Hand-over after the visit. The customer makes hygiene equipment and sells it by catalogue to hospitals and laboratories. They want a self-driving UV-C disinfection robot, because hand wiping between patients misses surfaces. 300 a year.

What it must do:
- At most 850 mm long, 650 wide, 2,000 high and 140 kg. It turns round within 1.2 m.
- At least 1.3 kW of 254 nm lamps, shining all round, lit from 0.75 to 1.5 m above the floor.
- 24 V on board, 1.8 kW with the light on, two hours of light per charge.
- It charges itself on their floor pad within 5 h, or by a hand plug. The pad's receiver (body 136 × 106 × 28 mm, four M5 at 156 × 80) hangs 25 to 35 mm above the floor.
- 0.6 m/s, and ramps of 1 in 8. A stop takes at most 0.3 m, also down the ramp.
- The light goes out when a person comes near: no blind direction from 1 m outward, at heights from 0.3 to 1.7 m.
- A stop button at each end that survives a 250 N slap.
- A 100 N push at 1.5 m height, from any side, must not tip it.
- A trolley pressing 500 N on its lower side must not touch a wheel.
- One person frees a dead robot for pushing, from outside, with a common hand tool.
- It carries the operator's tablet: 265 × 180 mm, up to 20 thick, 1 kg.
- IP10. It is wiped with disinfectant daily, never sprayed.
- Site staff change lamps without opening the electrics. Batteries change without dismantling the light unit.

Money: works cost 15,000 euros, and no more than 60,000 euros for all part tooling.

They assemble, wire and test in house. Around them are the usual suppliers: foundries, moulders, machine shops, sheet-metal and extrusion firms, printing bureaux, board assemblers.

**Design reasoning**

**1. What the rooms and ramps ask**

I expect 120 kg, and reckon grip and braking at 125 kg to leave room for additions. A 1 in 8 ramp pulls back with 125 × 9.81 × 0.124 = 152 N; rolling at an assumed 2% adds 25 N. Stopping from 0.75 m/s in 0.5 s takes 125 × 1.5 = 188 N and 0.19 m.

**2. Turning beside a bed**

Two driven wheels stand at mid-length, with a castor near each corner. The alternative is a driven axle near the tail. At the full 850 × 650, with that axle 100 from the end, the nose sweeps a 1.63 m circle; a central axle sweeps 1.07 m. At the chosen 750 × 550, with rounded corners, it is 0.80 m.

**3. Keeping the middle wheels on the floor**

Castors 260 ahead and behind lift a rigid middle wheel 260 × tan 3.6° = 16 mm at a ramp's foot, and drive is lost. So each wheel sits on a trailing arm, 150 from pivot to axle, with 18 mm of travel each way between rubber buffers.

A 2.8 N/mm spring, squeezed from 150 to 79, presses with 200 N at 250 from the pivot. With the drive's own weight each tyre carries about 376 N, rising to 520 N at full bump. The castors keep the rest, about 106 N each.

Braking unloads a trailing arm by 65/150 of the tyre force. Both tyres then hold 200 N at friction 0.3, enough on the level. Down the ramp the controller holds 0.3 m/s; stopping asks 227 N and friction 0.35.

**4. Torque at each wheel**

- Needed: 177 N × 0.065 / 2 = 5.8 N m up the ramp.
- Motor and 28:1 gearbox: 0.5 × 28 × 0.87 = 12.2 N m rated, 23.3 peak.
- Speed: 3,200 / 28 = 114 rpm on a 130 tyre, or 0.78 m/s; I use 0.75.
- Brake: 1 N m × 28 / 0.065 = 430 N per wheel, against 152 N.
- Bearings: two 6004 in their own housing, so the gearbox carries no wheel load. The outer one sees 520 × 33 / 12 = 1,430 N, against a dynamic rating of about 9 kN.
- Structure: the pivot pin is held at both ends, by the side wall and an outer steel cheek. The cheek's foot sees about 120 MPa, half of yield.

**5. Freeing a dead robot**

A sprung steel bar, the dog, lies across the hollow C45 wheel shaft and drives the hub through slots. Two turns of a captive M10 screw push it 3 mm, clear of the slots, and the hub runs free on a plain bush. A 5 mm hex key reaches the screw through slots in skirt and guard. The spring returns the dog, so a slack screw leaves the wheel driven and braked. An electric brake release would need a live battery.

**6. Light all round**

Eight 180 W lamps give 1,440 W; seven would give 1,260 and miss the target. Bunched round a thin post, they would shade one another. They stand on a 264 circle, their axes 22 in front of an eight-sided mirror of polished aluminium. An extruded 120 tube carries the load inside it.

All lamp pins are at the foot, so no mains lead climbs past the light. A lamp lifts 16, swings out under the head and is drawn down.

**7. 32 kg of batteries under a tower**

Standing with the light on, the robot draws 73 A. Four 40 Ah packs give 160 / 73 = 2.2 h. One large block would weigh 32 kg; a pack weighs 8 and one person lifts it.

The packs stand in a welded steel tub, low down. A welded frame above would trap them, since each must rise 196 to come out. So four folded aluminium walls are screwed between tub and tower deck. The left wall draws off sideways while the tower stands on three. Inverter, distributor and main switch form one module that slides out first.

**8. Seeing people, taking knocks**

Two 275° laser scanners on opposite corners look through an open slot between skirt and body. IP10 allows plain air vents, and the tub's walls close the slot from behind. Four 120° person detectors in the head aim about 90° apart, so neighbouring fields overlap.

A 4 mm steel guard bridges each wheel bay, 0.3 behind the plastic skirt. Steel forks under the roof carry a slap on a stop button into the tower deck. The tablet stands in a pocket in the tail, behind a sill.

**9. Covers at 300 a year**

Injection tools for covers over 700 mm long would each take most of the tooling money. The covers are thermoformed in 3 mm ABS with 3° draft, trimmed and painted; the skirt is left grained. Thermoforming cannot make bosses, so metal blocks and brackets are bonded inside. Sponge seals close the body seams against wiping fluid.

**10. Leads**

Motor leads hang in loops for the arms' travel. Head cables run inside the mast, lamp leads under the collar. Main cables are 25 mm². No wire is fixed to a side cover: power button and charging socket stand on the frame behind a sealed window.

**Making**

- Tub, main deck, guards, backings: S235, laser-cut and folded; the tub is welded and powder coated.
- Upright walls, tablet pocket, mirrors: 5052, laser-cut and folded.
- Arms, tower deck, lamp plates: 6061 plate, laser-cut, then bored or drilled. Housings, rims, shafts and hubs: turned.
- Pivot cheeks, spring seats, skirt ears, fixing blocks: sawn from angle or bar, needing no moulds or dies.
- Mast and light diffusers: extruded. Tyres: moulded onto their rims.
- Bought: gearmotors, castors, batteries, inverter, ballasts, lamps, scanners, cameras, safety controller, drive, computer.

**Assembly**

1. Weld and coat the tub; fit castors and charging receiver.
2. Slide in the drives; fit cheeks, springs, wheels and guards.
3. Fit lights and main deck, then both bulkheads, controls and right wall.
4. Bolt on the tower, built on a bench.
5. Insert the batteries, switched off, then the power module and left wall.
6. Fit covers. Their screws lie level and are reached through the scanner slot.
7. Fit lamps, then the head.

**Check**

- Size, mass: met; 750 × 550 × 1,780 over the bumpers, 120 kg. Turning: met, 0.80 m.
- Lamps: met; 1,440 W, lit from 684 to 1,618 mm.
- Power: to be measured, standing and driving; standing takes 1.75 kW by calculation. Driving freely with the light on would take about 2.2 kW, so the controller then slows the drives to hold the total, volts times amps from the batteries' gauges, to 1,800 W. That is 75 A at 24 V, but a limit in amps would let full packs give 75 × 29.4 = 2,205 W. It leaves the drives 50 W, about 2 A, for slow driving on the level (25 N × 0.3 m/s = 8 W, plus 19 W for two open brakes at 0.4 A) but no ramps, and nothing if the rest draws 3% more than reckoned; inverter or ballasts must then lose less.
- Two hours: to be timed standing, 2.2 h by calculation with new packs emptied fully, and driving under that limit, 160 / 75 = 2.1 h; without it, driving throughout would leave 160 / 90 = 1.8 h. Ageing shortens both. Larger packs would cure that, but two hours at 80% of capacity asks 2 × 75 / 0.8 = 188 Ah, which overruns the 5 h on the pad (188 / (40 − 3.7) = 5.2 h): are they wanted, with a stronger pad?
- Charging: the electronics stay on and take up to 3.7 A, so at 40 A it lasts 160 / (40 − 3.7) = 4.4 h, on the pad or by plug, before the slower last part of a charge; the 5 h limit is to be tested on both. The plug's charger gives 40 A too, on a 50 A fuse, because 30 A would take 160 / (30 − 3.7) = 6.1 h. Receiver at 29 mm: met.
- Speed: met on the level with the light off, at 0.75 m/s; ramps are taken at 0.3 m/s. Whether slower driving there and under the light will do is still to be asked of the customer. Ramp: met with the light off, where friction is at least 0.26, or about 0.3 when backing over its foot, where each tyre carries only 250 N.
- Stop: to be tested. On the level, from friction 0.3, braking takes 0.19 m, which leaves 0.15 s for sensors and controls to react. Down the ramp, friction under 0.35 lengthens it.
- Person detection: to be tested.
- Slap: the steel holds by calculation, with 116 MPa at the front fork and 130 at the rear one's legs; button and plastic roof to be tested.
- Push: met by calculation. The springs let it lean about 2.6° sideways or 4.4° lengthways first; it then rights at least 198 N m against 150.
- Side knock: to be tested. I estimate 2.6 mm at the guard's top edge, with 3.2 to the tyre, but only while the steel springs back. A push there puts 500 × 99 / (2 × 40 × 4² / 6) = 232 MPa in the guard's two feet, against a yield of 235, and more in one foot if it is off-centre. The feet must be made wider or thicker before the test.
- Freeing: met, but a freed robot has no brake, so it must be held on a ramp. Each robot is to come with two rubber wedges (not in the model yet), 25 high, that slip under the skirt to the drive wheels, and a label beside each key slot warns: on a ramp, wedge it first, and move it with two people. The wedges' hold on a damp ramp is to be tested.
- Tablet: met; 265 × 20 passes a slot of 270 × 30, and its top corner stands about 9 mm proud of the leaning panel.
- IP10: to be tested; the tablet's finger opening is 60 across, and the pocket behind it must stop a 50 mm ball. Wiping: seals to be tested.
- Lamp change: met. Battery change: met, with the tower in place; the left wall with its ballasts and the power module must come out first.
- Cost and tooling: not costed; before release, all parts and the assembly work must be priced against 15,000 euros, and the tools for covers, mast, diffusers and tyres against 60,000. Thermoformed covers, sawn brackets and bought drives serve them.

design.py (build123d, millimetres) builds the pieces and their assembly, and ends with product, the parts list, where each made piece names the folder of its shop programs. Its other words: bodies: what moves as one, the first standing still; joins: how the copies of a body hold; joints: a tree, each at 0 in the pose drawn; holds_by: the pair that keeps a setting, or hand, or load; stops: copies that meet at the end of a range; couples: gears, screws, belts and cables; followers: pushed along until they touch; rolls: how it runs on the floor; springs: their two ends; order: each copy with the way it comes from, and how far; show: about six seconds of the product at work; along: threaded on before the wire is fixed; yearly: how many are made in a year; spec: the ratings, loads, sizes and flows of such a product; drives: what moves each axis; tools: tool points with their payload; unit: two parts of one bought reducer or screw; harnesses: wires and cables with their ends, holds and runs, cut to length. Part 1 of 4:

FILE: design.py
"""UV-C disinfection robot: two sprung drive wheels and four castors under a tower of eight lamps. The nose points to -y."""

import math
from functools import cache

from build123d import *


LENGTH, WIDTH, HEIGHT = 750, 550, 1780
DRAFT, WALL, SEAM, RUN_ON = 3, 3, 1.2, 40  # of all formed covers
SHEET, BEND_R, FLANGE = 3, 3, 26  # of chassis and frame

# Skirt
SKIRT_FOOT, SKIRT_TOP, SKIRT_BOW, SKIRT_CORNER, SKIRT_EDGE = 35, 156, 1500, 150, 11
BUMPER_T, BUMPER_H = 4, 9
DISH_D, DISH_DEPTH = 104, 3  # under each scanner
KEY_SLOT = (12, 44, 5.5)  # the release key finds its screw over the wheel's whole travel
KEY_LABEL = (60, 36, 0.5)  # a freed robot has no brake: the warning stands beside the slot
EAR, EAR_W, EAR_Z, EAR_Y, EAR_POST = (20, 35, 2), 18, 182, 180, 15  # each skirt is screwed to the waist by two ears, through the scanner slot
SLEEVE, SLEEVE_PLAY, SLEEVE_SLOT = 8, 0.5, 9  # a flanged screw on a sleeve is a headed stud, which slides into an open slot
GUARD_T, GUARD_GAP, GUARD_TOP, GUARD_CROWN, GUARD_FOOT, GUARD_BOLT = 4, 0.3, 140, 130, 40, 22  # steel behind the side skirt

# Body
BODY_FOOT, BODY_W, BODY_L, BODY_BOW = 208, 528, 732, 900
NOSE_CORNER, TAIL_CORNER, BODY_EDGE, PANEL_W = 175, 90, 8, 146
ROOF_R, ROOF_Y, ROOF_TOP = 1070, 260, 622
COLLAR_TOP, COLLAR_R, COLLAR_FLARE, COLLAR_BLEND, COLLAR_EDGE, COLLAR_MOUTH = 630, 156, 21, 6, 7, 149
COLLAR_SEAL = (6, 1.8)  # foam tape round the lamp plate
SEAL_W, SEAL_T, SEAL_STEM, SEAL_SINK = 16, 2, 1.8, 1  # T-section in the seams of body and head: its stem is squeezed by a third
STOP_Y = (-314, 265)
BUTTON_HOLE, BUTTON_Z = 22.3, 570  # IEC 60947-5-1 panel hole
RESET_X, FUNCTION_X = -45, 45
PORT_X, PORT, PORT_SINK, PORT_RIM, POWER_X, INLET_X = 138, (94, 56, 14), 12, 6, -27, 20  # window in the left shell; power button and inlet count from its middle
PORT_BOLTS, PORT_HEEL = (115, 150), (100, 160)
TABLET_W, TABLET_H, TABLET_Z, TABLET_T, TABLET_MARGIN, TABLET_SINK = 36, 282, 287, 1.5, 5, 24  # takes a tablet of 265 x 180
TABLET_BRACKET, TABLET_BRACKET_Z, TABLET_PITCH = (72, 80), 338, 56
TABLET_SILL, SCALLOP_D, SCALLOP_DEPTH, SCALLOP_Z = 8, 60, 45, 402  # the sill keeps the tablet in, the scallop lets two fingers take it
BACKING_W, BACKING_NECK, BACKING_T, BACKING_FORK, BACKING_GAP, BACKING_ARCH = 194, 100, 4, 36, 0.5, (142, 76, 27)  # steel under each stop button
VENT_L, VENT_W, VENT_PITCH, VENT_ROWS, VENT_X, VENT_Z = 30, 10, 16, 8, 46, (314, 490)
BLOCK_W, BLOCK_L, BLOCK_HOLE = 20, 16, 10  # fixing blocks: screwed to a jig, and bonded to the cover on it with gap-filling methacrylate
COVER_HOLE = 8  # under flanged screws each cover shifts 1.5 each way to set its seams
BRACKET, BRACKET_T, TONGUE_W, TONGUE_IN, TONGUE_L, TONGUE_HOLE = (34, 22), 2, 16, 15, 25, 17  # a cover's bracket hangs in front of a tab of the main deck
SHELL_BLOCKS, PANEL_BLOCK, SKIRT_BLOCKS, TONGUE_BLOCK = 110, 45, (182, 210), 60
LAP_W, LAP_L, LAP_Z = 20, 160, 325

# Tower
LAMPS, LAMP_CIRCLE, LAMP_D, LAMP_L = 8, 132, 19, 1025
CAP_D, LOWER_CAP, UPPER_CAP = 20, 62, 29
LAMP_PINS, LAMP_PIN_D, LAMP_PIN_L = (6.35, 7.92), 2.4, 7  # G10q base
SOCKET_D, SOCKET_H, SOCKET_PITCH, SOCKET_EAR = 28, 22, 38, 4
LAMP_SEAL, SEAL_SEAT = (19.5, 2), (23.2, 2.6)  # an O-ring round each base, squeezed 20%, keeps liquid off the contacts
HOLDER_SEAT, HOLDER_BARB, HOLDER_D, HOLDER_H, HOLDER_THROAT, HOLDER_MOUTH, LAMP_LIFT = 28, 28.8, 33, 4, 20.8, 24, 16
MIRROR, MIRROR_T, TAB_W, TAB_HOLE = 110, 1, 24, 98  # half the octagon's width across flats
CLIP_Z, CLIP_W, CLIP_T, CLIP_R, CLIP_JAW = 860, 12, 0.4, 1.6, 25
MAST_D, MAST_WALL, MAST_PORTS, PORT_BOSS, PORT_THREAD = 120, 2.5, 52, 16, 24
PLATE_T, TOP_PLATE_T, TOP_PLATE_Z, TOP_PLATE_R, MAST_WAY = 8, 6, 1640, 149, 60
SPACER_D, SPACER_CIRCLE, SPACER_THREAD = 20, 80, 20  # six M8 on a circle of 160

# Head
HEAD_FOOT, HEAD_R, HEAD_EDGE, HEAD_BLEND = 1637, 154, 7, 4
FRONT_CROWN, REAR_CROWN = (40, 800), (-75, 1500)  # y of the axis, and radius
RECESS = ((-94, 180, 1679), (-160, 460, 1669))  # y, width and floor, at its back and beyond its mouth
BROW, BROW_R = ((-170, 1732), (-80, 1717), (-52, 1600)), 26  # its underside, which runs out along the cheeks
CHEEK_Y, CHEEK_R, CHEEK_LEAN = 4, 163, 11.5
WINDOW_W, WINDOW_H, CAMERA_Z, DOWN_CAMERA_Y, DOWN_TILT = 52, 12, 1704, -133, 50
CAMERA, CAMERA_PITCH, CAMERA_SETBACK = (60, 17, 14), 45, (3.5, 6.5)  # two M3, 45 apart
LENS_BAR, LENS_PITCH, LENS_D = (50, 9, 3), 20, 6
CAMERA_BRACKET_W, CAMERA_BRACKET_T, CAMERA_LEG = 56, 2, (-16, 8)
FRONT_EYES, REAR_EYES, EYE_Z, EYE_D, EYE_THREAD = 51, 128, 1690, 21, 12
EYE_HOLE, EYE_BOND, EYE_FACE, EYE_PROUD, EYE_TILT, EYE_TOE = 19, 0.25, 14, 2.2, 30, 14  # the seats aim the detectors down, and 90 degrees apart

# Chassis
FLOOR_Z, FLOOR_T, TUB_X, TUB_Y, TUB_TOP = 35, 6, 180, 196, 215
WING_Y, TONGUE_X, GUSSET_X, GUSSET_T, WHEEL_BAY, MOTOR_SLOT, MOTOR_ARCH = 228, 98, 92, 4, (-78, 126), 72, 76
SHELF_W, SHELF_L, SHELF_T = 460, 116, 8
FOOT_BOLTS, SIDE_BOLTS, END_BOLTS, BOLT_OUT, BOLT_IN = (-154, 0, 154), (-140, -45, 45, 140), (-85, 85), 15, 20
FRAME_TOP, FRAME_L, FOOT_W, SHOULDER_Z = 490, 336, 220, 292
FUSE_WAY, FUSE_WAY_Z = (64, 150), 355
# Both fans blow down out of the nose. Air enters the tail by the rear panel and a grille in the deck, and passes the ballasts, or the batteries and the inverter
AIR_IN, AIR_OUT, AIR_OUT_Z, AIR_SEAL_W, FAN_X, FAN_Y = (100, 80), (160, 52), 414, 7, 61, 284
CABLE_HOLE, CABLE_BAY, MIDDLE_Y = 30, 156, -10  # the middle of the bay between the batteries
DECK_WAYS = [(110, MIDDLE_Y), (-110, MIDDLE_Y), (-CABLE_BAY, 25), *[(x * CABLE_BAY, y * 112) for x in (1, -1) for y in (1, -1)]]
WALL_WAY = (-150, 131)
CASTOR_X, CASTOR_Y, CASTOR_D, CASTOR_W, CASTOR_H, CASTOR_TRAIL, CASTOR_BOLTS = 192, 260, 75, 25, 100, 24, (51.5, 61.5)
RECEIVER, RECEIVER_Y, RECEIVER_BOLTS = (136, 106, 28), 272, (156, 80)

# Drive; lengths along the axle count outward from the arm's inner face
TRACK, WHEEL_D, TYRE_W, RIM_D, RIM_WALL, RATIO = 470, 130, 40, 106, 5, 28  # at full bump the tyre stays 4.7 under the skirt
ARM_X, ARM_T, ARM_W, ARM_TAIL, ARM_EYE, ARM_BOSS, PIVOT_Y = 184, 10, 30, 36, 40, 70, -150
SWING = 7  # 18 at the wheel each way; the foot and the crest of a 12.5% ramp ask 16
PIVOT_D, SLEEVE_L, SLEEVE_SEAT, SLEEVE_D, BUSH_D, BUSH_L = 16, 34, 25, 32, 18, 12
PIVOT_CHEEK, PIVOT_CHEEK_L, CHEEK_BOLT_X, CHEEK_BOLTS, WASHER_T, PIVOT_BOSS = (40, 40, 6), 40, 28, 20, 4, (36, 8)
GEAR_D, GEAR_L, MOTOR_L, BRAKE_L, ENCODER_L = 60, 70, 58, 29, 15
PILOT_D, GEAR_BOLTS, OUTPUT_D, OUTPUT_L, KEY_W, KEY_TOP = 40, 26, 12, 21, 4, 7.8  # size 60 gearbox flange, DIN 6885 key
HOUSING_D, HOUSING_END, COVER_T = 64, 36, 2
BEARING_BORE, BEARING_D, BEARING_W, BALL_D = 20, 42, 12, 6.35  # 6004
CLIP_GROOVE, CLIP_GROOVE_W = 19, 1.3  # DIN 471
SHAFT_START, SHAFT_COLLAR, SHAFT_SHOULDER, SHAFT_END, KEY_RELIEF = 4, 26, 49, 73, (16, 3)
DOG, DOG_PLAY, DOG_WINDOW, DOG_SLOTS, DOG_SLOT_W, DOG_GAP = (40, 8, 5), 0.05, 9, 3, 8.2, 0.5
RELEASE_THREAD, RELEASE_TURNS, RELEASE_BORE, RELEASE_NECK, RELEASE_COLLAR, RELEASE_PILOT, RELEASE_SOCKET = 10, 2, 11.8, 7.7, 4, 4, 6
DOG_SPRING_D, DOG_SPRING_WIRE, DOG_SPRING_COILS, DOG_SPRING_FREE = 11, 1, 5, 29
HUB_D, HUB_FACE, HUB_FLANGE, HUB_PILOT, HUB_BUSH_D, HUB_BUSH_L, HUB_FLOAT, SHIM_T, WHEEL_BOLTS = 76, 60, 8, 44, 23, 20, 0.2, 1, 30
# 2.8 N/mm and 200 N: each tyre carries 376 N, and 250 N at the foot of a ramp; the castors keep two fifths of the weight.
# Braking takes 65 / 150 of its force off the tyre, so both tyres give 2 x 376 x friction / (1 + 0.43 x friction): 358 N at 0.6, 256 N at 0.4, 200 N at 0.3
SPRING_X, SPRING_Y, SPRING_D, SPRING_WIRE, SPRING_COILS, SPRING_FREE = 229, 100, 38, 3.2, 9, 150
SEAT, SEAT_Z, SEAT_L, SEAT_BOLTS = (60, 40, 5), 42, 38, 24
SPRING_BRACKET, SPRING_BRACKET_Z, SPRING_CAP, CAP_SCREWS = (76, 76, 6), 126, (42, 76, 4), 56
GUIDE_T, GUIDE_D, GUIDE_L, GUIDE_THREAD = 3, 30, 20, 14
BUFFER_X, BUFFER_Y, BUFFER_D, BUFFER_H = 192, -60, 20, 10

# Scanners and lights
SCANNER_X, SCANNER_Y, SCANNER_Z, SCANNER_D, SCANNER_H, SCANNER_BACK, HOOD_H = 186, 258, 160, 86, 80, 42, 44
SCANNER_BOLTS, SADDLE_W, SADDLE_SPAN = (56, 20), 36, 124  # four M5
STRIP_L, STRIP_W, STRIP_Z, STRIP_SCREWS, STRIP_PLUG, STRIP_LIFT = 330, 13, 166, (-130, 0, 130), 152, 3
DIFFUSER_W, DIFFUSER_T, DIFFUSER_L, DIFFUSER_LIFT, BOARD_T = 18, 1.5, 338, 6, 1.6

# Electrics
BATTERY, BATTERY_X, BATTERY_Y, POLE_X = (130, 130, 243), 65.2, 112, 14
BATTERY_LIFT = 196  # out of the tub and over the loom on the deck
BATTERY_PLAY, BATTERY_PAD, BATTERY_PAD_Y = 1.4, (250, 24), 74
POST_L, POSTS, CLAMP, INVERTER_SHELF = 70, (250, 84), (274, 176), (274, 320)
HOOKS, REST, LATCH_W, LATCH_Z, LATCH_PITCH = [(-128, -27), (-128, 27)], (141, -12), 60, 266, 32  # the power module lies on three posts
CLAMP_ARM, CLAMP_WAY = (96, 175, -40), ((145, -128), (30, 106))  # the isolator's arm: x, x, and y of its root; the main cable's way through it
INVERTER, INVERTER_AT, INVERTER_LAND = (180, 280, 88), (-20, -35), (130, 310)
AERIAL_D, AERIAL_L, SMA = 10, 90, (6.35, 0.706, 7)  # SMA: 1/4-36 thread
INLET_THREAD, INLET_FLATS, INLET_D, INLET_DEPTH = 30, 27, 42, 36
BOARD, BOARD_AT, BOARD_SCREWS, BOARD_LIFT = (140, 120), (102, 410), (130, 110), 9
BOARD_MID_SCREW = -5  # a fifth standoff, between the board's two largest sockets, takes the push of their plugs
RAIL_L, RAIL_X, RAIL_Z, RAIL_SCREWS, RAIL_H = 250, -30, 337, 230, 7.5  # EN 60715 rail, 35 x 7.5
ISOLATOR_AT, ISOLATOR_HOLE, ISOLATOR_SEAT = (140, 337), 56, 72  # for service: it is reached with the left shell off
EAR_T, MOUNT_H, STOP_DEPTH, BUTTON_DEPTH, FAN_LEADS = 3, 5, 42, 34, (-41.5, -41.5, 25)

# Threads: pitch, clearance hole, hex key; heads; clinch nuts (hole, diameter, height)
THREADS = {3: (0.5, 3.4, 2), 4: (0.7, 4.5, 2.5), 5: (0.8, 5.5, 3), 6: (1, 6.6, 4), 8: (1.25, 9, 5), 10: (1.5, 11, 5)}
CLEAR = {d: sizes[1] for d, sizes in THREADS.items()}
HEADS = {"ISO7380": {3: (5.7, 1.65), 4: (7.6, 2.2), 5: (9.5, 2.75), 6: (10.5, 3.3), 8: (14, 4.4)}, "ISO4762": {5: (8.5, 5), 6: (10, 6), 8: (13, 8)}}
FLANGE_NUTS = {6: (10, 14.2), 8: (13, 17.9)}  # DIN 6923
SCREW_FLANGES = {5: (11.8, 1), 6: (13.6, 1.2)}  # ISO 7380-2
POST_ENDS = {5: (8, 7, 10), 6: (10, 10, 12)}  # hexagon standoffs: across flats, male and female thread
CLINCH = {3: (4.2, 6.3, 1.5), 4: (5.4, 7.9, 2), 5: (6.4, 8.7, 2), 6: (8.7, 11, 4)}

# Sizes that follow
FLOOR_TOP, DECK_TOP, AXLE_Z = FLOOR_Z + FLOOR_T, TUB_TOP + SHEET, WHEEL_D / 2
CLAMP_Z = DECK_TOP + POST_L
INVERTER_SHELF_Z = CLAMP_Z + SHEET + POST_L
TOWER_DECK_TOP, LAMP_Z, TOP_PLATE_TOP = FRAME_TOP + PLATE_T, COLLAR_TOP - PLATE_T, TOP_PLATE_Z + TOP_PLATE_T
SPACER_L, MAST_L = LAMP_Z - TOWER_DECK_TOP, TOP_PLATE_Z - COLLAR_TOP
TYRE_MID = TRACK / 2 - ARM_X
CHEEK_AT = SLEEVE_L + 1.3
PIVOT_END = CHEEK_AT + PIVOT_CHEEK[2] + 0.2
BEARING_SEAT = HOUSING_END - 2 * BEARING_W
DOG_TRAVEL, DOG_FREE = RELEASE_TURNS * THREADS[RELEASE_THREAD][0], SHAFT_SHOULDER - DOG_WINDOW - 1
DOG_AT, HUB_NOSE, HUB_END = DOG_FREE + DOG_TRAVEL, DOG_FREE + DOG[2] + DOG_GAP, SHAFT_SHOULDER + HUB_BUSH_L
DOG_TOP = DOG_AT + DOG[2]
RELEASE_STOP, SLOT_FLOOR, HUB_CLIP = DOG_TOP + RELEASE_COLLAR, DOG_TOP + DOG_GAP, HUB_END + HUB_FLOAT + SHIM_T
SPRING_CAP_Z = SPRING_BRACKET_Z + SPRING_BRACKET[2]
SPRING_FOOT, SPRING_TOP = SEAT_Z + SEAT[2] + GUIDE_T, SPRING_CAP_Z - GUIDE_T
MOTOR_END = -GEAR_L - MOTOR_L
BRAKE_END = MOTOR_END - BRAKE_L
DIFFUSER_H = STRIP_LIFT + BOARD_T + DIFFUSER_LIFT + DIFFUSER_T
SKIRT_SPLIT = TUB_Y + 2
BAY_L, BAY_Y = WHEEL_BAY[1] - WHEEL_BAY[0], sum(WHEEL_BAY) / 2
GUARD_L = BAY_L + 2 * (GUARD_T + GUARD_FOOT)

UP, DOWN = (Align.CENTER, Align.CENTER, Align.MIN), (Align.CENTER, Align.CENTER, Align.MAX)
X, Y, Z = Vector(1, 0, 0), Vector(0, 1, 0), Vector(0, 0, 1)
HERE, ABOUT, OVER = Location(), Rot(0, 0, 180), Rot(180, 0, 0)
BOTH = (HERE, ABOUT)
SIDES = {"left": 1, "right": -1}


# ---------------------------------------------------------------- places; z points out of the face that is named


def tan(degrees):
    return math.tan(math.radians(degrees))


def grid(place, dx, dy):
    return [place * Pos(x, y) for x in sorted({-dx / 2, dx / 2}) for y in sorted({-dy / 2, dy / 2})]


def circle(place, radius, count, start=0):
    return [place * Rot(0, 0, start + k * 360 / count) * Pos(radius, 0) for k in range(count)]


def lifted(places, by):
    return [place * Pos(0, 0, by) for place in places]


def behind(places, by):
    return [place * Pos(0, 0, -by) * OVER for place in places]


def on_front(x, z):
    return Plane((x, -TUB_Y, z), X, -Y).location


def on_rear(x, z):
    return ABOUT * on_front(-x, z)


def on_side(side, y, z, x=TUB_X):
    return Plane((side * x, y, z), Y * side, X * side).location


def on_roof(y):
    return Pos(0, ROOF_Y, ROOF_TOP - ROOF_R) * Rot(math.degrees(math.asin((ROOF_Y - y) / ROOF_R)), 0, 0) * Pos(0, 0, ROOF_R)


def on_bow(length, bow, inset, x, z):
    """A point of a bowed rear wall; y points outward."""
    return Pos(0, length / 2 - bow, z) * Rot(0, 0, -math.degrees(math.asin(x / (bow - inset)))) * Pos(0, bow - inset)


def on_tail(x, z):
    return on_bow(BODY_L, BODY_BOW, (z - BODY_FOOT) * tan(DRAFT), x, z) * Rot(DRAFT - 90, 0, 0)


def body_inset(z):
    return WALL + (z - BODY_FOOT) * tan(DRAFT)


def on_flank(side, x, y, z):
    """A point of a straight side wall; y points outward."""
    return Pos(side * x, y, z) * Rot(0, 0, -90 * side)


def on_cone(y, radius, lean, angle):
    """A point of the head at the height of the detectors, this far round from the nose."""
    return Pos(0, y, EYE_Z) * Rot(0, 0, angle) * Pos(0, (EYE_Z - HEAD_FOOT) * tan(lean) - radius) * Rot(90 - lean, 0, 0)


def block_holes(places):
    return [place * Pos(0, -BLOCK_HOLE) for place in places]


SKIRT_INSET = BUMPER_T + WALL + (FLOOR_TOP - SKIRT_FOOT) * tan(DRAFT)
TABLET_DEPTHS = [round(BODY_L / 2 - TUB_Y - body_inset(z)) + TABLET_SINK - 2 for z in (TABLET_Z, TABLET_Z + TABLET_H)]
TABLET_AT, TABLET_WAY = on_rear(0, TABLET_Z) * Pos(0, 0, -TABLET_SINK), TABLET_W + 2 * TABLET_T
TABLET_BRACKET_AT = on_rear(0, TABLET_BRACKET_Z) * Pos(0, 0, -TABLET_SINK)
TABLET_FEET, TABLET_SCREWS = grid(on_rear(0, TABLET_BRACKET_Z), TABLET_PITCH, TABLET_PITCH), grid(TABLET_BRACKET_AT, 0, TABLET_PITCH)
SKIRT_SIDE_BLOCKS = [on_flank(1, WIDTH / 2 - SKIRT_INSET, s * SKIRT_BLOCKS[0], FLOOR_TOP) for s in (1, -1)]
SKIRT_END_BLOCKS = [place for s in (1, -1) for place in (on_flank(s, WIDTH / 2 - SKIRT_INSET, SKIRT_BLOCKS[1], FLOOR_TOP), on_bow(LENGTH, SKIRT_BOW, SKIRT_INSET, s * TONGUE_BLOCK, FLOOR_TOP))]
SHELL_FOOT_BLOCKS = [on_flank(1, BODY_W / 2 - body_inset(DECK_TOP), s * SHELL_BLOCKS, DECK_TOP) for s in (1, -1)]
SHELL_TOP_BLOCK = on_flank(1, BODY_W / 2 - body_inset(TOWER_DECK_TOP), 0, TOWER_DECK_TOP)
PANEL_BLOCKS = [on_bow(BODY_L, BODY_BOW, body_inset(DECK_TOP), s * PANEL_BLOCK, DECK_TOP) for s in (1, -1)]
COVER_BRACKETS = [turn * bracket for turn in BOTH for bracket in SHELL_FOOT_BLOCKS + PANEL_BLOCKS]
TAB_FACE = Plane((0, -TONGUE_IN, -TONGUE_HOLE), X, Y).location
DECK_TABS = [bracket * TAB_FACE for bracket in COVER_BRACKETS]
SIDE_EARS, END_EARS = [on_side(1, s * EAR_Y, EAR_Z) for s in (1, -1)], [on_rear(x, EAR_Z) for x in STRIP_SCREWS[::2]]
GUARDS = {side: on_flank(side, WIDTH / 2 - SKIRT_INSET - GUARD_GAP, BAY_Y, FLOOR_TOP) for side in SIDES.values()}
GUARD_FEET = grid(Pos(0, -GUARD_BOLT), GUARD_L - GUARD_FOOT, 0)
KEY_AT = on_side(1, 0, AXLE_Z, WIDTH / 2 - BUMPER_T - WALL - (AXLE_Z - SKIRT_FOOT) * tan(DRAFT)) * Rot(-DRAFT, 0, 0) * OVER
KEY_LABEL_AT = KEY_AT * OVER * Pos(45, 5, WALL)
PORT_AT = on_tail(PORT_X, BUTTON_Z)
PORT_FACE = PORT_AT * Pos(0, 0, -PORT_SINK)
POWER_AT, INLET_AT = PORT_FACE * Pos(POWER_X, 0), PORT_FACE * Pos(INLET_X, 0)
PORT_FEET = [Pos(x, TUB_Y - BOLT_IN, FRAME_TOP) for x in PORT_BOLTS]
DECK_POSTS, LATCHES = [Pos(x, y, DECK_TOP) for x, y in (*HOOKS, REST)], grid(on_side(1, 0, LATCH_Z), LATCH_PITCH, 0)
SIDE_FEET = [Pos(TUB_X + BOLT_OUT, y, DECK_TOP) for y in FOOT_BOLTS]
END_FEET = [Pos(x, TUB_Y + BOLT_OUT, DECK_TOP) for x in END_BOLTS]
SIDE_HEADS = [Pos(TUB_X - BOLT_IN, y, FRAME_TOP) for y in SIDE_BOLTS]
END_HEADS = [Pos(x, TUB_Y - BOLT_IN, FRAME_TOP) for x in END_BOLTS]
CHEEK_PLACES = {side: Pos(side * (ARM_X + CHEEK_AT), PIVOT_Y, FLOOR_TOP) * turn for side, turn in zip(SIDES.values(), BOTH)}
CHEEK_FEET = grid(Pos(CHEEK_BOLT_X, 0), 0, CHEEK_BOLTS)
SCANNER_AT = Pos(SCANNER_X, SCANNER_Y, SCANNER_Z + SCANNER_H) * Rot(0, 0, -45)
SADDLE_FEET = grid(SCANNER_AT * Pos(0, 0, DECK_TOP - SCANNER_Z - SCANNER_H), SADDLE_SPAN, 0)
SIDE_STRIP, END_STRIP = on_side(1, 0, STRIP_Z), on_rear(0, STRIP_Z)
AIR_OUT_AT = on_front(INVERTER_AT[0], AIR_OUT_Z)
BOARD_HOLES = grid(HERE, *BOARD_SCREWS) + [Pos(BOARD_MID_SCREW, -BOARD_SCREWS[1] / 2)]
BOARD_FEET = [on_rear(*BOARD_AT) * hole for hole in BOARD_HOLES]
RAIL_AT, EARTH_AT = on_front(RAIL_X, RAIL_Z), on_front(15, 250)
DECK_EARTH, TOWER_EARTH = Pos(-137, -226, DECK_TOP), Pos(-62, -62, LAMP_Z) * OVER
LAMP_PLACES = circle(Pos(0, 0, LAMP_Z), LAMP_CIRCLE, LAMPS)
MIRROR_FACETS = [Rot(0, 0, k * 360 / LAMPS) for k in range(LAMPS // 2)]
MIRROR_TABS = [MIRROR_FACETS[0], MIRROR_FACETS[-1]]
TAB_HOLES = [turn * tab * Pos(TAB_HOLE, 0) for turn in BOTH for tab in MIRROR_TABS]
CLIP_PLACES = [facet * on_side(1, 0, CLIP_Z, MIRROR) for facet in MIRROR_FACETS]
HEAD_BLOCKS = [Rot(0, 0, (k - 1.5) * 360 / LAMPS) * Pos(0, HEAD_R - WALL - (TOP_PLATE_TOP - HEAD_FOOT) * tan(DRAFT) - 0.25, TOP_PLATE_TOP) for k in range(LAMPS // 2)]
EYES = [on_cone(y, radius, lean, side * angle) for y, radius, lean, angle in ((CHEEK_Y, CHEEK_R, CHEEK_LEAN, FRONT_EYES), (0, HEAD_R, DRAFT, REAR_EYES)) for side in SIDES.values()]
EYE_SEATS = [eye * Rot(0, 0, toe * EYE_TOE) for eye, toe in zip(EYES, (-1, 1, 1, -1))]
EYE_AIM = Pos(0, -(EYE_PROUD + 1) * tan(EYE_TILT), EYE_PROUD) * Rot(EYE_TILT, 0, 0)
BROW_SLOPE = math.degrees(math.atan2(BROW[0][1] - BROW[1][1], BROW[1][0] - BROW[0][0]))
WINDOWS = [Pos(0, RECESS[0][0], CAMERA_Z) * Rot(90, 0, 0), Pos(0, DOWN_CAMERA_Y, BROW[1][1] + (BROW[1][0] - DOWN_CAMERA_Y) * tan(BROW_SLOPE)) * Rot(90 + DOWN_TILT, 0, 0)]
CAMERA_PLACES = [window * Pos(0, 0, -back - CAMERA[2]) for window, back in zip(WINDOWS, CAMERA_SETBACK)]
CAMERA_FEET = grid(Pos(0, CAMERA_PLACES[0].position.Y + 14, TOP_PLATE_TOP), 36, 0)

# Bought units on four M4 screws: sheet, places, size, screw pitches
UNITS = {
    "Motor drive": ("Main deck", [Pos(0, MIDDLE_Y, DECK_TOP)], (130, 84, 44), (142, 68)),
    "Fan": ("Main deck", [Pos(x, -FAN_Y, DECK_TOP) * Rot(0, 0, turn) for x, turn in ((-FAN_X, 90), (FAN_X, 180))], (120, 120, 25), (105, 105)),
    "Speaker": ("Main deck", [Pos(58, 302, DECK_TOP)], (66, 66, 28), (54, 54)),
    "Distributor": ("Battery clamp", [Pos(0, 0, CLAMP_Z + SHEET)], (226, 92, 32), (134, 104)),
    "Inverter": ("Inverter shelf", [Pos(*INVERTER_AT, INVERTER_SHELF_Z + SHEET)], INVERTER, (100, 294)),
    "Converter": ("Inverter shelf", [Pos(-60, 139, INVERTER_SHELF_Z + SHEET)], (100, 38, 32), (114, 24)),
    "Fuse block": ("Inverter shelf", [Pos(108, 100, INVERTER_SHELF_Z + SHEET)], (44, 70, 30), (28, 84)),
    "Isolator": ("Battery clamp", [on_front(*ISOLATOR_AT)], (70, 70, 16), (58, 58)),
    "Computer": ("Rear bulkhead", [on_rear(-100, 424)], (120, 104, 52), (134, 84)),
    "Router": ("Rear bulkhead", [on_rear(-104, 332)], (110, 62, 40), (124, 46)),
    "Ballast": ("Side frame", [on_side(1, y, 355) for y in (-92, 92)], (110, 190, 50), (90, 204)),
}
# Units on the rail: places along it, size
RAIL_UNITS = {"Contactor": ((-112, -72), (36, 84, 62)), "Mains terminals": ((-14,), (70, 84, 48)), "Safety controller": ((52,), (52, 90, 76))}

# Sockets of the units: plug, middle of the mouth, way out, way along the pins
SOCKETS = {
    "Motor drive": {
        "left power": ("Mini-Fit 2x3", (65, -8, 34), X, Y), "left feedback": ("Micro-Fit 2x5", (65, 10, 34), X, Y),
        "right power": ("Mini-Fit 2x3", (-65, 8, 34), -X, -Y), "right feedback": ("Micro-Fit 2x5", (-65, -10, 34), -X, -Y),
        "supply": ("XT60", (65, 30, 34), X, Y), "control": ("Micro-Fit 2x5", (65, -27, 22), X, Y)},
    "Battery": {"power": ("SB50", (0, 14, BATTERY[2]), Z, X), "in": ("Micro-Fit 2x2", (12, 44, BATTERY[2]), Z, X), "out": ("Micro-Fit 2x2", (-12, 44, BATTERY[2]), Z, X)},
    "Distributor": {"pad": ("SB50", (-113, 18, 18), -X, Y), "inlet": ("SB50", (0, 46, 20), Y, X), "enable": ("Micro-Fit 2x1", (100, 46, 18), Y, X)},
    "Inverter": {"mains": ("pluggable 5.08 3", (-90, 20, 30), -X, Y), "remote": ("pluggable 3.81 2", (62, -140, 56), -Y, X)},
    "Converter": {"in": ("Mini-Fit 2x1", (50, -8, 16), X, Y), "out": ("Mini-Fit 2x1", (35, 6, 32), Z, X)},
    "Fuse block": {"drive": ("XT60", (22, -12, 16), X, Y), "logic": ("Mini-Fit 2x1", (-22, 26, 16), -X, Y)},
    "Computer": {"ahead": ("USB-A", (-40, 52, 26), Y, X), "down": ("USB-A", (-15, 52, 26), Y, X), "lan": ("RJ45", (60, -10, 28), X, Y), "system": ("Micro-Fit 2x3", (-45, -38, 52), Z, X)},
    "Router": {"lan": ("RJ45", (55, 0, 28), X, Y), "front": ("RJ45", (42, -31, 26), -Y, X), "rear": ("RJ45", (5, -12, 40), Z, X), "supply": ("Micro-Fit 2x1", (-42, -15, 40), Z, X)},
    "Ballast": {"mains": ("pluggable 5.08 3", (0, 95, 39), Y, X), "lamp 1": ("pluggable 5.08 4", (-30, 95, 16), Y, X), "lamp 2": ("pluggable 5.08 4", (30, 95, 16), Y, X), "control": ("Micro-Fit 2x2", (0, -95, 40), -Y, X)},
    "Contactor": {"coil": ("pluggable 3.81 4", (0, 22, 62), Z, X)},
    "Mains terminals": {"in": ("pluggable 5.08 5", (0, -42, 28), -Y, X), "out": ("pluggable 5.08 13", (0, 42, 28), Y, X)},
    "Safety controller": {
        "loom": ("Micro-Fit 2x11", (0, -45, 20), -Y, X), "drive": ("Micro-Fit 2x3", (14, -45, 42), -Y, X), "inverter": ("pluggable 3.81 2", (-6, 45, 30), Y, X),
        "stop": ("pluggable 3.81 4", (0, 45, 58), Y, X), "coils": ("pluggable 3.81 8", (0, 22, 76), Z, X), "scanner": ("pluggable 3.81 8", (0, -22, 76), Z, X)},
    "Scanner": {"system": ("M12 8", (-12, -31, 8), Z, X), "lan": ("M12 4", (12, -31, 8), Z, X)},
    "Camera": {"usb": ("USB-C", (CAMERA[0] / 2, 0, 7.5), X, Y)},
    "Push button": {"plug": ("JST PH 2", (0, 0, -BUTTON_DEPTH), -Z, X)},
    "Power button": {"plug": ("JST PH 4", (0, 0, -BUTTON_DEPTH), -Z, X)},
    "Charging inlet": {"contact": ("JST PH 2", (0, 9, -INLET_DEPTH), -Z, X)},
    "Detector": {"plug": ("JST PH 3", (0, 0, -22), -Z, X)},
}
AERIAL_SOCKETS = [Pos(x, 18, UNITS["Router"][2][2]) for x in (-15, 45)]
# Terminal studs of the units: thread, middle of the shoulder's face, axis
STUD_SHOULDER, STUD_L, LUG_T, MAIN_LUG_T, EARTH_LUG_T = 6, 15, 1.5, 3, 0.8
POLES = [(x * (BATTERY_X + pole * POLE_X), y) for y in (1, -1) for x in (1, -1) for pole in (1, -1)]
STUDS = {
    "Distributor": {**{(x, y): (6, (x, 32 * y, 38), Z) for x, y in POLES}, "plus": (8, (152, -22, 18), Z), "minus": (8, (152, 22, 18), Z)},
    "Inverter": {"plus": (8, (96, -35, 60), X), "minus": (8, (96, 25, 60), X)},
    "Fuse block": {"plus": (6, (11, -24, 36), Z), "minus": (6, (-11, -24, 36), Z)},
    "Isolator": {"in": (8, (0, -14, -26), -Z), "out": (8, (0, 14, -26), -Z)},
}
# Pin lists of the boards' connectors
LIGHTS, CAN, STOP_LOOPS = ["+24V", "RED", "GREEN", "BLUE"], ["CANH", "CANL"], ["TEST1", "STOP1", "TEST2", "STOP2"]
FIELDS, ALL_CLEAR = ([f"{net}{k}" for k in (1, 2, 3, 4)] for net in ("FIELD", "CLEAR"))
WAKE, FAN = ["WAKE", "WAKE_RETURN"], ["+24V", "FAN"]
PINS = {
    "J1": ["REG24V", "GND"],
    "J2": ["+24V", "GND", "STATUS", "SEEN", "REQUEST", *STOP_LOOPS, "RESET", "OSSD1", "OSSD2", *FIELDS, "TEST3", *ALL_CLEAR, "UNPLUGGED"],
    "J3": ["PC24V", "GND", *CAN, "+12V", "GND", *LIGHTS, "+12V", "ENABLE", "FAULT2", "GND"],
    "J4": ["OSSD1", "+24V", "OSSD2", *FIELDS[:3], "GND", FIELDS[3]],
    "J5": [net for clear in ALL_CLEAR for net in ("TEST3", clear, "GND")],
    "J6": [*STOP_LOOPS, "+24V", "RESET", "FUNCTION", "GND"],
    "J7": [*WAKE, "CHARGE", "CHARGE_BUTTON", "+24V", "UNPLUGGED"],
    "J8": [*CAN, "GND", "GND", *FAN, *LIGHTS, "+12V", "ENABLE", "FAULT1", "GND", *FAN],
    "J9": [*CAN, *WAKE],
    "J10": ["CHARGE", "CHARGE_RETURN"],
}
# Plug families: width without pins, width for each pin of a row, height, depth in the socket
PLUGS = {"Mini-Fit": (1.2, 4.2, 9.6, 9), "Micro-Fit": (0.9, 3, 6.9, 6), "pluggable 5.08": (0.1, 5.08, 15, 8), "pluggable 3.81": (0.8, 3.81, 11, 6), "JST PH": (1.8, 2, 4.5, 4.5),
         "XT60": (15.5, 0, 8.2, 8), "SB50": (35.5, 0, 16, 15), "USB-A": (12.5, 0, 5.2, 12), "USB-C": (8.4, 0, 2.6, 6.5), "RJ45": (11.9, 0, 8.4, 13)}


# ---------------------------------------------------------------- shared features


def plan(width, length, bow, nose, tail, inset):
    """Straight flanks, bowed ends and round corners."""
    with BuildSketch() as outline:
        Rectangle(width - 2 * inset, 2 * length)
        for end in (1, -1):
            with Locations((0, end * (bow - length / 2))):
                Circle(bow - inset, mode=Mode.INTERSECT)
        fillet(outline.vertices().sort_by(Axis.Y)[:2], nose - inset)
        fillet(outline.vertices().sort_by(Axis.Y)[-2:], tail - inset)
    return outline.sketch


def body_plan(inset):
    return plan(BODY_W, BODY_L, BODY_BOW, NOSE_CORNER, TAIL_CORNER, inset)


def skirt_plan(inset):
    return plan(WIDTH, LENGTH, SKIRT_BOW, SKIRT_CORNER, SKIRT_CORNER, inset)


def folded(points, thickness, radius):
    """The section of a bent sheet, from the corners of its middle line."""
    points = [Vector(p) for p in points]
    normals = [Z.cross(b - a).normalized() for a, b in zip(points, points[1:])]
    corners = list(zip(points, normals[:1] + normals, normals + normals[-1:]))
    left, right = ([p + (a + b) * (side * thickness / 2 / (1 + a.dot(b))) for p, a, b in corners] for side in (1, -1))
    with BuildSketch() as section:
        Polygon(*right, *left[::-1], align=None)
        for k, (_, a, b) in enumerate(corners[1:-1], 1):
            inner, outer = (left[k], right[k]) if a.cross(b).Z > 0 else (right[k], left[k])
            fillet(section.vertices().sort_by_distance(inner)[0], radius)
            fillet(section.vertices().sort_by_distance(outer)[0], radius + thickness)
    return section.sketch


def bars(places, d, depth=12):
    """Round cutters that reach this deep to both sides of each place."""
    with BuildPart() as cutters:
        with Locations(*places):
            Cylinder(d / 2, 2 * depth)
    return cutters.part


def tapped(places, d, depth):
    """Blind tapped holes: the thread, and the core hole three pitches deeper."""
    pitch = THREADS[d][0]
    with BuildPart() as cutters:
        with Locations(*places):
            Cylinder(d / 2, depth, align=DOWN)
            Cylinder(round(d - pitch + 0.01, 1) / 2, depth + 3 * pitch, align=DOWN)
    return cutters.part


def turned(*corners):
    """A solid of revolution about z, from (diameter, z) or (diameter, z, chamfer) round its section."""
    with BuildPart() as piece:
        with BuildSketch(Plane.XZ) as section:
            with BuildLine():
                Polyline([(c[0] / 2, c[1]) for c in corners], close=True)
            make_face()
            for d, z, size in (c for c in corners if len(c) == 3):
                chamfer(section.vertices().sort_by_distance((d / 2, z, 0))[0], size)
        revolve(axis=Axis.Z)
    return piece.part


def ring(bore, outside, start, end):
    return turned((bore, start), (outside, start), (outside, end), (bore, end))


def angle_bar(legs, length):
    """Angle section along y, its heel on the origin and its legs along +x and +z."""
    with BuildPart() as bar:
        with BuildSketch(Plane.XZ):
            Rectangle(legs[0], legs[2], align=Align.MIN)
            Rectangle(legs[2], legs[1], align=Align.MIN)
        extrude(amount=length / 2, both=True)
    return bar.part


def open_slots(places, edge):
    """Cutters for slots that run along y from a stud at each place to an edge this far off, where they flare."""
    half = SLEEVE_SLOT / 2
    with BuildPart() as cutters:
        with BuildSketch(*map(Plane, places)):
            Circle(half)
            Polygon((half, 0), (half, edge - 2), (half + 2, edge + 4), (-half - 2, edge + 4), (-half, edge - 2), (-half, 0), align=None)
        extrude(amount=12, both=True)
    return cutters.part


def nut_places(sheet):
    """Where M4 clinch nuts sit in a sheet, on the face that carries the units."""
    others = {"Main deck": [turn * foot for turn in BOTH for foot in SADDLE_FEET] + [DECK_EARTH], "Front bulkhead": [*grid(RAIL_AT, RAIL_SCREWS, 0), EARTH_AT]}
    return [hole for on, places, _, pitches in UNITS.values() if on == sheet for place in places for hole in grid(place, *pitches)] + others.get(sheet, [])


# ---------------------------------------------------------------- covers


@cache
def skirt_form(inset):
    """The whole skirt as one solid, this far under its skin; it runs on below the trim line."""
    with BuildPart() as form:
        with BuildSketch(Plane.XY.offset(SKIRT_FOOT - 20)):
            add(skirt_plan(BUMPER_T + inset - 20 * tan(DRAFT)))
        extrude(amount=SKIRT_TOP - SKIRT_FOOT + 20 - inset, taper=DRAFT)
        fillet(form.faces().sort_by(Axis.Z)[-1].edges(), SKIRT_EDGE - inset)
        with Locations(*[turn * Pos(SCANNER_X, SCANNER_Y, SKIRT_TOP - inset) for turn in BOTH]):
            Cone(DISH_D / 2 - 3 * DISH_DEPTH, DISH_D / 2, DISH_DEPTH, align=DOWN, mode=Mode.SUBTRACT)
    return form.part


def skirt_piece(x0, x1, y0, y1):
    with BuildPart() as piece:
        add(skirt_form(0))
        add(skirt_form(WALL), mode=Mode.SUBTRACT)
        with Locations((x0, y0, SKIRT_FOOT)):
            Box(x1 - x0, y1 - y0, SKIRT_TOP, align=Align.MIN, mode=Mode.INTERSECT)
    return piece.part


def make_skirt_end():
    return skirt_piece(-WIDTH, WIDTH, SKIRT_SPLIT, LENGTH)


def make_skirt_side():
    with BuildPart() as side:
        add(skirt_piece(TUB_X + 2, WIDTH, SEAM / 2 - SKIRT_SPLIT, SKIRT_SPLIT - SEAM / 2))
        add(opening(KEY_AT, *KEY_SLOT), mode=Mode.SUBTRACT)
    return side.part


def bumper_piece(x0, x1, y0, y1):
    with BuildPart() as strip:
        with BuildSketch(Plane.XY.offset(SKIRT_FOOT)):
            add(skirt_plan(0))
        extrude(amount=BUMPER_H)
        fillet(strip.edges().group_by(Axis.Z)[0] + strip.edges().group_by(Axis.Z)[-1], BUMPER_T - 0.5)
        add(skirt_form(0), mode=Mode.SUBTRACT)
        with Locations((x0, y0, 0)):
            Box(x1 - x0, y1 - y0, SKIRT_TOP, align=Align.MIN, mode=Mode.INTERSECT)
    return strip.part


def make_end_bumper():
    return bumper_piece(-WIDTH, WIDTH, SKIRT_SPLIT, LENGTH)


def make_side_bumper():
    return bumper_piece(TUB_X, WIDTH, SEAM / 2 - SKIRT_SPLIT, SKIRT_SPLIT - SEAM / 2)


def make_key_label():
    with BuildPart() as label:
        with BuildSketch():
            RectangleRounded(*KEY_LABEL[:2], 3)
        extrude(amount=KEY_LABEL[2])
    return label.part


@cache
def body_form(inset):
    """The whole body with its collar as one solid, this far under its skin; it runs on below the trim line."""
    rim, rise = COLLAR_R - inset / math.cos(math.radians(COLLAR_FLARE)), 150
    with BuildPart() as collar:
        with Locations((0, 0, COLLAR_TOP - rise)):
            Cone(rim + rise * tan(COLLAR_FLARE), rim + inset * tan(COLLAR_FLARE), rise - inset, align=UP)
        fillet(collar.edges().sort_by(Axis.Z)[-1], COLLAR_EDGE - inset)
    with BuildPart() as form:
        with BuildSketch(Plane.XY.offset(BODY_FOOT - RUN_ON)):
            add(body_plan(inset - RUN_ON * tan(DRAFT)))
        extrude(amount=COLLAR_TOP - BODY_FOOT + RUN_ON + 10, taper=DRAFT)
        with Locations((0, ROOF_Y, ROOF_TOP - ROOF_R)):
            Cylinder(ROOF_R - inset, 2 * WIDTH, rotation=(0, 90, 0), mode=Mode.INTERSECT)
        fillet(form.faces().sort_by(Axis.Z)[-1].edges(), BODY_EDGE - inset)
        hull = form.part
        add(collar.part)
        fillet(new_edges(hull, collar.part, combined=form.part), COLLAR_BLEND + inset)
    return form.part


@cache
def body_skin():
    with BuildPart() as skin:
        add(body_form(0))
        add(body_form(WALL), mode=Mode.SUBTRACT)
        add(bars([Pos(0, 0, COLLAR_TOP)], 2 * COLLAR_MOUTH), mode=Mode.SUBTRACT)
        add(bars([*map(on_roof, STOP_Y), *[on_tail(x, BUTTON_Z) for x in (RESET_X, FUNCTION_X)]], BUTTON_HOLE), mode=Mode.SUBTRACT)
        add(opening(PORT_AT, *PORT), mode=Mode.SUBTRACT)
    return skin.part


def body_piece(x0, x1, y0, y1):
    with BuildPart() as piece:
        add(body_skin())
        with Locations((x0 + SEAM / 2, y0, BODY_FOOT)):
            Box(x1 - x0 - SEAM, y1 - y0, COLLAR_TOP, align=Align.MIN, mode=Mode.INTERSECT)
    return piece.part


def make_left_shell():
    return body_piece(PANEL_W / 2, WIDTH, -LENGTH, LENGTH)


def make_right_shell():
    return body_piece(-WIDTH, -PANEL_W / 2, -LENGTH, LENGTH)


def make_front_panel():
    return body_piece(-PANEL_W / 2, PANEL_W / 2, -LENGTH, 0)


def tablet_slot():
    with BuildSketch() as slot:
        with Locations((0, TABLET_Z + (TABLET_H + TABLET_SILL) / 2)):
            RectangleRounded(TABLET_W - 6, TABLET_H - TABLET_SILL - 4, 10)
        with Locations((0, SCALLOP_Z)):
            Circle(SCALLOP_D / 2)
        fillet([v for v in slot.vertices() if 1 < abs(v.Y - SCALLOP_Z) < SCALLOP_D], 10)
    return slot.sketch


def make_rear_panel():
    with BuildPart() as panel:
        add(body_piece(-PANEL_W / 2, PANEL_W / 2, 0, LENGTH))
        with BuildSketch(Plane.XZ):  # tablet slot and air inlets
            add(tablet_slot())
            with Locations(*[(0, z) for z in VENT_Z]):
                with GridLocations(2 * VENT_X, VENT_PITCH, 2, VENT_ROWS):
                    SlotOverall(VENT_L, VENT_W)
        extrude(amount=-LENGTH, mode=Mode.SUBTRACT)
    return panel.part


def make_fixing_block():
    """Bonded inside a cover; its face leans with the wall, a bond line away."""
    with BuildPart() as block:
        with BuildSketch(Plane.YZ):
            Polygon((-BLOCK_L, 0), (-0.1, 0), (-0.1 - BLOCK_W * tan(DRAFT), BLOCK_W), (-BLOCK_L, BLOCK_W), align=None)
        extrude(amount=BLOCK_W / 2, both=True)
        with Locations((0, -BLOCK_HOLE)):
            Hole(5 / 2)
    return block.part


def make_cover_bracket():
    """Bonded inside a body cover. Its shoulders lie on the main deck, and its tongue takes a level screw from the scanner slot."""
    (width, height), middle = BRACKET, BRACKET_T / 2
    wall = [(-0.15 - middle - z * tan(DRAFT), z) for z in (height, middle)]
    with BuildPart() as bracket:
        with BuildSketch(Plane.YZ):
            add(folded([*wall, (middle - TONGUE_IN, middle), (middle - TONGUE_IN, -TONGUE_L)], BRACKET_T, BRACKET_T))
        extrude(amount=width / 2, both=True)
        with Locations(*grid(Pos(0, 2.5 * BRACKET_T - TONGUE_IN), width + TONGUE_W, 0)):
            Box(width, TONGUE_IN, 3 * TONGUE_L, align=(Align.CENTER, Align.MAX, Align.CENTER), mode=Mode.SUBTRACT)
        add(bars([TAB_FACE], COVER_HOLE), mode=Mode.SUBTRACT)
    return bracket.part


def make_skirt_ear():
    with BuildPart() as ear:
        add(angle_bar(EAR, EAR_W))
        add(bars([on_side(1, 0, EAR_Z - SKIRT_TOP, 0)], COVER_HOLE), mode=Mode.SUBTRACT)
    return ear.part


def seal_strip(outside, inside, corner, size):
    """What lies between two forms, inside a box."""
    with BuildPart() as strip:
        with Locations(corner):
            Box(*size, align=Align.MIN)
        add(outside, mode=Mode.INTERSECT)
        add(inside, mode=Mode.SUBTRACT)
    return strip.part


def make_seam_seal(end, side):
    """Stuck under a centre panel's edge, from the collar seal down to the foot; its wings end at the lap strip. The stem is drawn free."""
    y, wing_foot = min(0, end * LENGTH), LAP_Z + LAP_L / 2 + 1
    stem, wings = side * (PANEL_W - SEAM + SEAL_STEM) / 2 - SEAL_STEM / 2, (side * PANEL_W - SEAL_W) / 2
    with BuildPart() as seal:
        add(seal_strip(body_form(SEAL_SINK), body_form(WALL), (stem, y, BODY_FOOT), (SEAL_STEM, LENGTH, HEIGHT)))
        add(seal_strip(body_form(WALL), body_form(WALL + SEAL_T), (wings, y, wing_foot), (SEAL_W, LENGTH, HEIGHT)))
        add(bars([Pos(0, 0, COLLAR_TOP)], 2 * (COLLAR_MOUTH - SEAM + COLLAR_SEAL[1])), mode=Mode.SUBTRACT)
    return seal.part


def make_port_seal():
    """A foam frame on the socket bracket, drawn as the left shell squeezes it."""
    with BuildPart() as seal:
        with BuildSketch(Plane(PORT_FACE)):
            RectangleRounded(PORT[0] + 2 * PORT_RIM, PORT[1] + 2 * PORT_RIM, PORT[2] + PORT_RIM)
            RectangleRounded(*PORT, mode=Mode.SUBTRACT)
        extrude(amount=PORT_SINK)
        add(body_form(WALL), mode=Mode.INTERSECT)
    return seal.part


def make_lap_strip():
    with BuildPart() as strip:
        with BuildSketch():
            RectangleRounded(LAP_W, LAP_L, 4)
        extrude(amount=WALL)
    return strip.part


# ---------------------------------------------------------------- head


def head_cone(y, radius, lean):
    """It runs on below the trim line and past the crown."""
    rise = HEIGHT - HEAD_FOOT + 10
    with BuildPart() as cone:
        with Locations((0, y, HEAD_FOOT - 20)):
            Cone(radius + 20 * tan(lean), radius - rise * tan(lean), rise + 20, rotation=(0, 0, 90), align=UP)
    return cone.part

def head_form(crown, inset):
    """The plain head as one solid, this far under its skin."""
    y, radius = crown
    with BuildPart() as form:
        add(head_cone(0, HEAD_R - inset, DRAFT))
        with Locations((0, y, HEIGHT - math.sqrt(radius**2 - y**2))):
            Cylinder(radius - inset, WIDTH, rotation=(0, 90, 0), mode=Mode.INTERSECT)
        fillet(form.faces().sort_by(Axis.Z)[-1].edges(), HEAD_EDGE - inset)
    return form.part


def face_form(inset):
    """The head with its brow, its cheeks and the camera recess."""
    with BuildPart() as recess:
        for y, width, floor in RECESS:
            with BuildSketch(Plane.XZ.offset(-y - inset)):
                with Locations((0, floor - 0.86 * inset)):
                    RectangleRounded(width + inset / 2, HEAD_R, 10 + 0.6 * inset, align=(Align.CENTER, Align.MIN))
        loft()
    with BuildPart() as shade:
        with BuildSketch(Plane.YZ) as side:
            Polygon(*BROW[::-1], (BROW[0][0], BROW[2][1]), align=None)
            offset(amount=inset, kind=Kind.INTERSECTION)
            fillet(side.vertices().sort_by_distance(BROW[1])[0], BROW_R + inset)
        extrude(amount=WIDTH, both=True)
    with BuildPart() as form:
        for cone, cutter in ((head_cone(CHEEK_Y, CHEEK_R - inset, CHEEK_LEAN), recess.part), (head_cone(0, HEAD_R - inset + 0.1, DRAFT), shade.part)):
            with BuildPart() as blended:
                add(cone)
                add(cutter, mode=Mode.SUBTRACT)
                rim = new_edges(cone, cutter, combined=blended.part).filter_by_position(Axis.Z, HEAD_FOOT, HEIGHT)
                fillet(rim, HEAD_BLEND - inset)
        add(head_form(FRONT_CROWN, inset), mode=Mode.INTERSECT)
    return form.part


def head_half(outside, inside, side, eyes):
    # The halves meet at the sides of the head
    with BuildPart() as half:
        add(outside)
        add(inside, mode=Mode.SUBTRACT)
        with Locations((0, side * (HEAD_R + SEAM / 2), HEAD_FOOT)):
            Box(WIDTH, 2 * HEAD_R, HEIGHT, align=UP, mode=Mode.INTERSECT)
        add(bars(eyes, EYE_HOLE, 5), mode=Mode.SUBTRACT)
    return half.part


def make_head_front():
    with BuildPart() as half:
        add(head_half(face_form(0), face_form(WALL), -1, EYES[:2]))
        with BuildSketch(*map(Plane, WINDOWS)):
            SlotOverall(WINDOW_W, WINDOW_H)
        extrude(amount=WALL + 7, both=True, mode=Mode.SUBTRACT)
    return half.part


def make_head_rear():
    return head_half(head_form(REAR_CROWN, 0), head_form(REAR_CROWN, WALL), 1, EYES[2:])


def make_head_seal():
    """Stuck under the edge of the rear half, over the crown and down both sides; its wings end above the lamp holders. The stem is drawn free."""
    edge, wing_foot = SEAM / 2 - SEAL_STEM, TOP_PLATE_TOP + HOLDER_H + 2
    with BuildPart() as seal:
        add(seal_strip(head_form(REAR_CROWN, SEAL_SINK), head_form(REAR_CROWN, WALL), (-WIDTH / 2, edge, HEAD_FOOT), (WIDTH, SEAL_STEM, HEIGHT)))
        for crown, y in ((REAR_CROWN, 0), (FRONT_CROWN, -SEAL_W / 2)):
            add(seal_strip(head_form(crown, WALL), head_form(crown, WALL + SEAL_T), (-WIDTH / 2, y, wing_foot), (WIDTH, SEAL_W / 2, HEIGHT)))
    return seal.part


def detector_button():
    with BuildPart() as button:
        add(turned((0, -WALL), (EYE_HOLE - 0.2, -WALL, 0.5), (EYE_HOLE - 0.2, EYE_BOND), (EYE_D, EYE_BOND), (EYE_D - 0.4, 1.3), (EYE_D - 4, 1.3), (EYE_THREAD - 2, 6), (0, 6)))
        with Locations(EYE_AIM):
            Cone(EYE_FACE / 2, EYE_D, 5, align=UP, mode=Mode.SUBTRACT)  # scoop round the lens
    return button.part


def make_detector_seat():
    """Bonded into the head on an aiming jig. The front pair looks 18 degrees down and the rear pair 26: from 1 m outward the fields overlap all round, at every height from 0.3 to 1.7 m."""
    with BuildPart() as seat:
        add(detector_button())
        add(bars([EYE_AIM], EYE_THREAD, 20), mode=Mode.SUBTRACT)
    return seat.part


def make_camera_bracket():
    back, top = lifted(CAMERA_PLACES, -CAMERA_BRACKET_T / 2)
    y, foot = back.position.Y, TOP_PLATE_TOP + CAMERA_BRACKET_T / 2
    knee, tip = ((top * Pos(0, along)).position for along in CAMERA_LEG)
    with BuildPart() as bracket:
        with BuildSketch(Plane.YZ):
            add(folded([(y + 21, foot), (y, foot), (y, knee.Z), (knee.Y, knee.Z), (tip.Y, tip.Z)], CAMERA_BRACKET_T, CAMERA_BRACKET_T))
        extrude(amount=CAMERA_BRACKET_W / 2, both=True)
        add(bars(CAMERA_FEET, CLEAR[4], 4), mode=Mode.SUBTRACT)
        add(bars([hole for place in CAMERA_PLACES for hole in grid(place, CAMERA_PITCH, 0)], CLEAR[3], 4), mode=Mode.SUBTRACT)
    return bracket.part


# ---------------------------------------------------------------- tower


def mast_section():
    with BuildSketch() as section:
        Circle(MAST_D / 2)
        Circle(MAST_D / 2 - MAST_WALL, mode=Mode.SUBTRACT)
        with PolarLocations(MAST_PORTS - 0.5, 4, 45):
            Circle(PORT_BOSS / 2)
        fillet([v for v in section.vertices() if abs(math.hypot(v.X, v.Y) - MAST_D / 2 + MAST_WALL) < 0.01 and abs(v.Y) > 1], 2)
        with PolarLocations(MAST_PORTS, 4, 45):
            Circle(6.8 / 2, mode=Mode.SUBTRACT)  # screw ports at the core size of M8
    return section.sketch


def make_mast():
    with BuildPart() as mast:
        extrude(mast_section(), amount=MAST_L)
        add(bars([port for z in (0, MAST_L) for port in circle(Pos(0, 0, z), MAST_PORTS, 4, 45)], 8, PORT_THREAD), mode=Mode.SUBTRACT)
    return mast.part


def tower_plate(radius, lamp_hole):
    with BuildSketch() as outline:
        Circle(radius)
        Circle(MAST_WAY / 2, mode=Mode.SUBTRACT)
        with PolarLocations(LAMP_CIRCLE, LAMPS):
            Circle(lamp_hole / 2, mode=Mode.SUBTRACT)
        with PolarLocations(MAST_PORTS, 4, 45):
            Circle(CLEAR[8] / 2, mode=Mode.SUBTRACT)
        with Locations(*TAB_HOLES):
            Circle(CLEAR[4] / 2, mode=Mode.SUBTRACT)
    return outline.sketch


def make_lower_lamp_plate():
    with BuildPart() as plate:
        extrude(tower_plate(COLLAR_MOUTH - SEAM, CAP_D + 1), amount=PLATE_T)
        with PolarLocations(SPACER_CIRCLE, 6):
            Hole(CLEAR[8] / 2)
        add(tapped([hole * OVER for lamp in circle(HERE, LAMP_CIRCLE, LAMPS) for hole in grid(lamp, 0, SOCKET_PITCH)], 3, 5), mode=Mode.SUBTRACT)
        add(bars(circle(HERE, LAMP_CIRCLE, LAMPS), *SEAL_SEAT), mode=Mode.SUBTRACT)
        add(bars(lifted([TOWER_EARTH], LAMP_Z), 4), mode=Mode.SUBTRACT)
    return plate.part


def make_upper_lamp_plate():
    with BuildPart() as plate:
        with BuildSketch():
            add(tower_plate(TOP_PLATE_R, HOLDER_SEAT))
            with PolarLocations(TOP_PLATE_R, LAMPS):  # the lamps go in from the side
                Rectangle(HOLDER_SEAT, CAP_D + 1, mode=Mode.SUBTRACT)
        extrude(amount=TOP_PLATE_T)
        add(bars([turn * hole for turn in BOTH for hole in lifted(block_holes(HEAD_BLOCKS), -TOP_PLATE_Z)], COVER_HOLE), mode=Mode.SUBTRACT)
        add(bars(lifted(CAMERA_FEET, -TOP_PLATE_Z), 4), mode=Mode.SUBTRACT)
    return plate.part


def make_tower_spacer():
    with BuildPart() as spacer:
        add(turned((0, 0), (SPACER_D, 0, 0.5), (SPACER_D, SPACER_L, 0.5), (0, SPACER_L)))
        add(tapped([OVER, Pos(0, 0, SPACER_L)], 8, SPACER_THREAD), mode=Mode.SUBTRACT)
    return spacer.part


def make_reflector():
    """Four of the eight mirror facets, with two tabs turned in at each end."""
    middle, margin = MIRROR - MIRROR_T / 2, 0.5
    half = middle * tan(180 / LAMPS)
    corners = [(middle, 0.4 - half), *[(facet * Pos(middle, half)).position for facet in MIRROR_FACETS[:-1]], (MIRROR_FACETS[-1] * Pos(middle, half - 0.4)).position]
    with BuildPart() as mirror_half:
        with BuildSketch(Plane.XY.offset(COLLAR_TOP + margin)):
            add(folded(corners, MIRROR_T, MIRROR_T))
        extrude(amount=MAST_L - 2 * margin)
        for tab in MIRROR_TABS:
            for z, way in ((COLLAR_TOP + MIRROR_T / 2, 1), (TOP_PLATE_Z - MIRROR_T / 2, -1)):
                with Locations(tab * Pos(middle, 0, z)):
                    Box(4, TAB_W + 3, 5, mode=Mode.SUBTRACT)  # bend reliefs
                with BuildSketch(Plane(tab * Plane.XZ.location)):
                    add(folded([(TAB_HOLE - 8, z), (middle, z), (middle, z + 6 * way)], MIRROR_T, MIRROR_T))
                extrude(amount=TAB_W / 2, both=True)
                add(bars([tab * Pos(TAB_HOLE, 0, z)], CLINCH[4][0]), mode=Mode.SUBTRACT)
        add(bars(CLIP_PLACES, CLINCH[3][0]), mode=Mode.SUBTRACT)
    return mirror_half.part
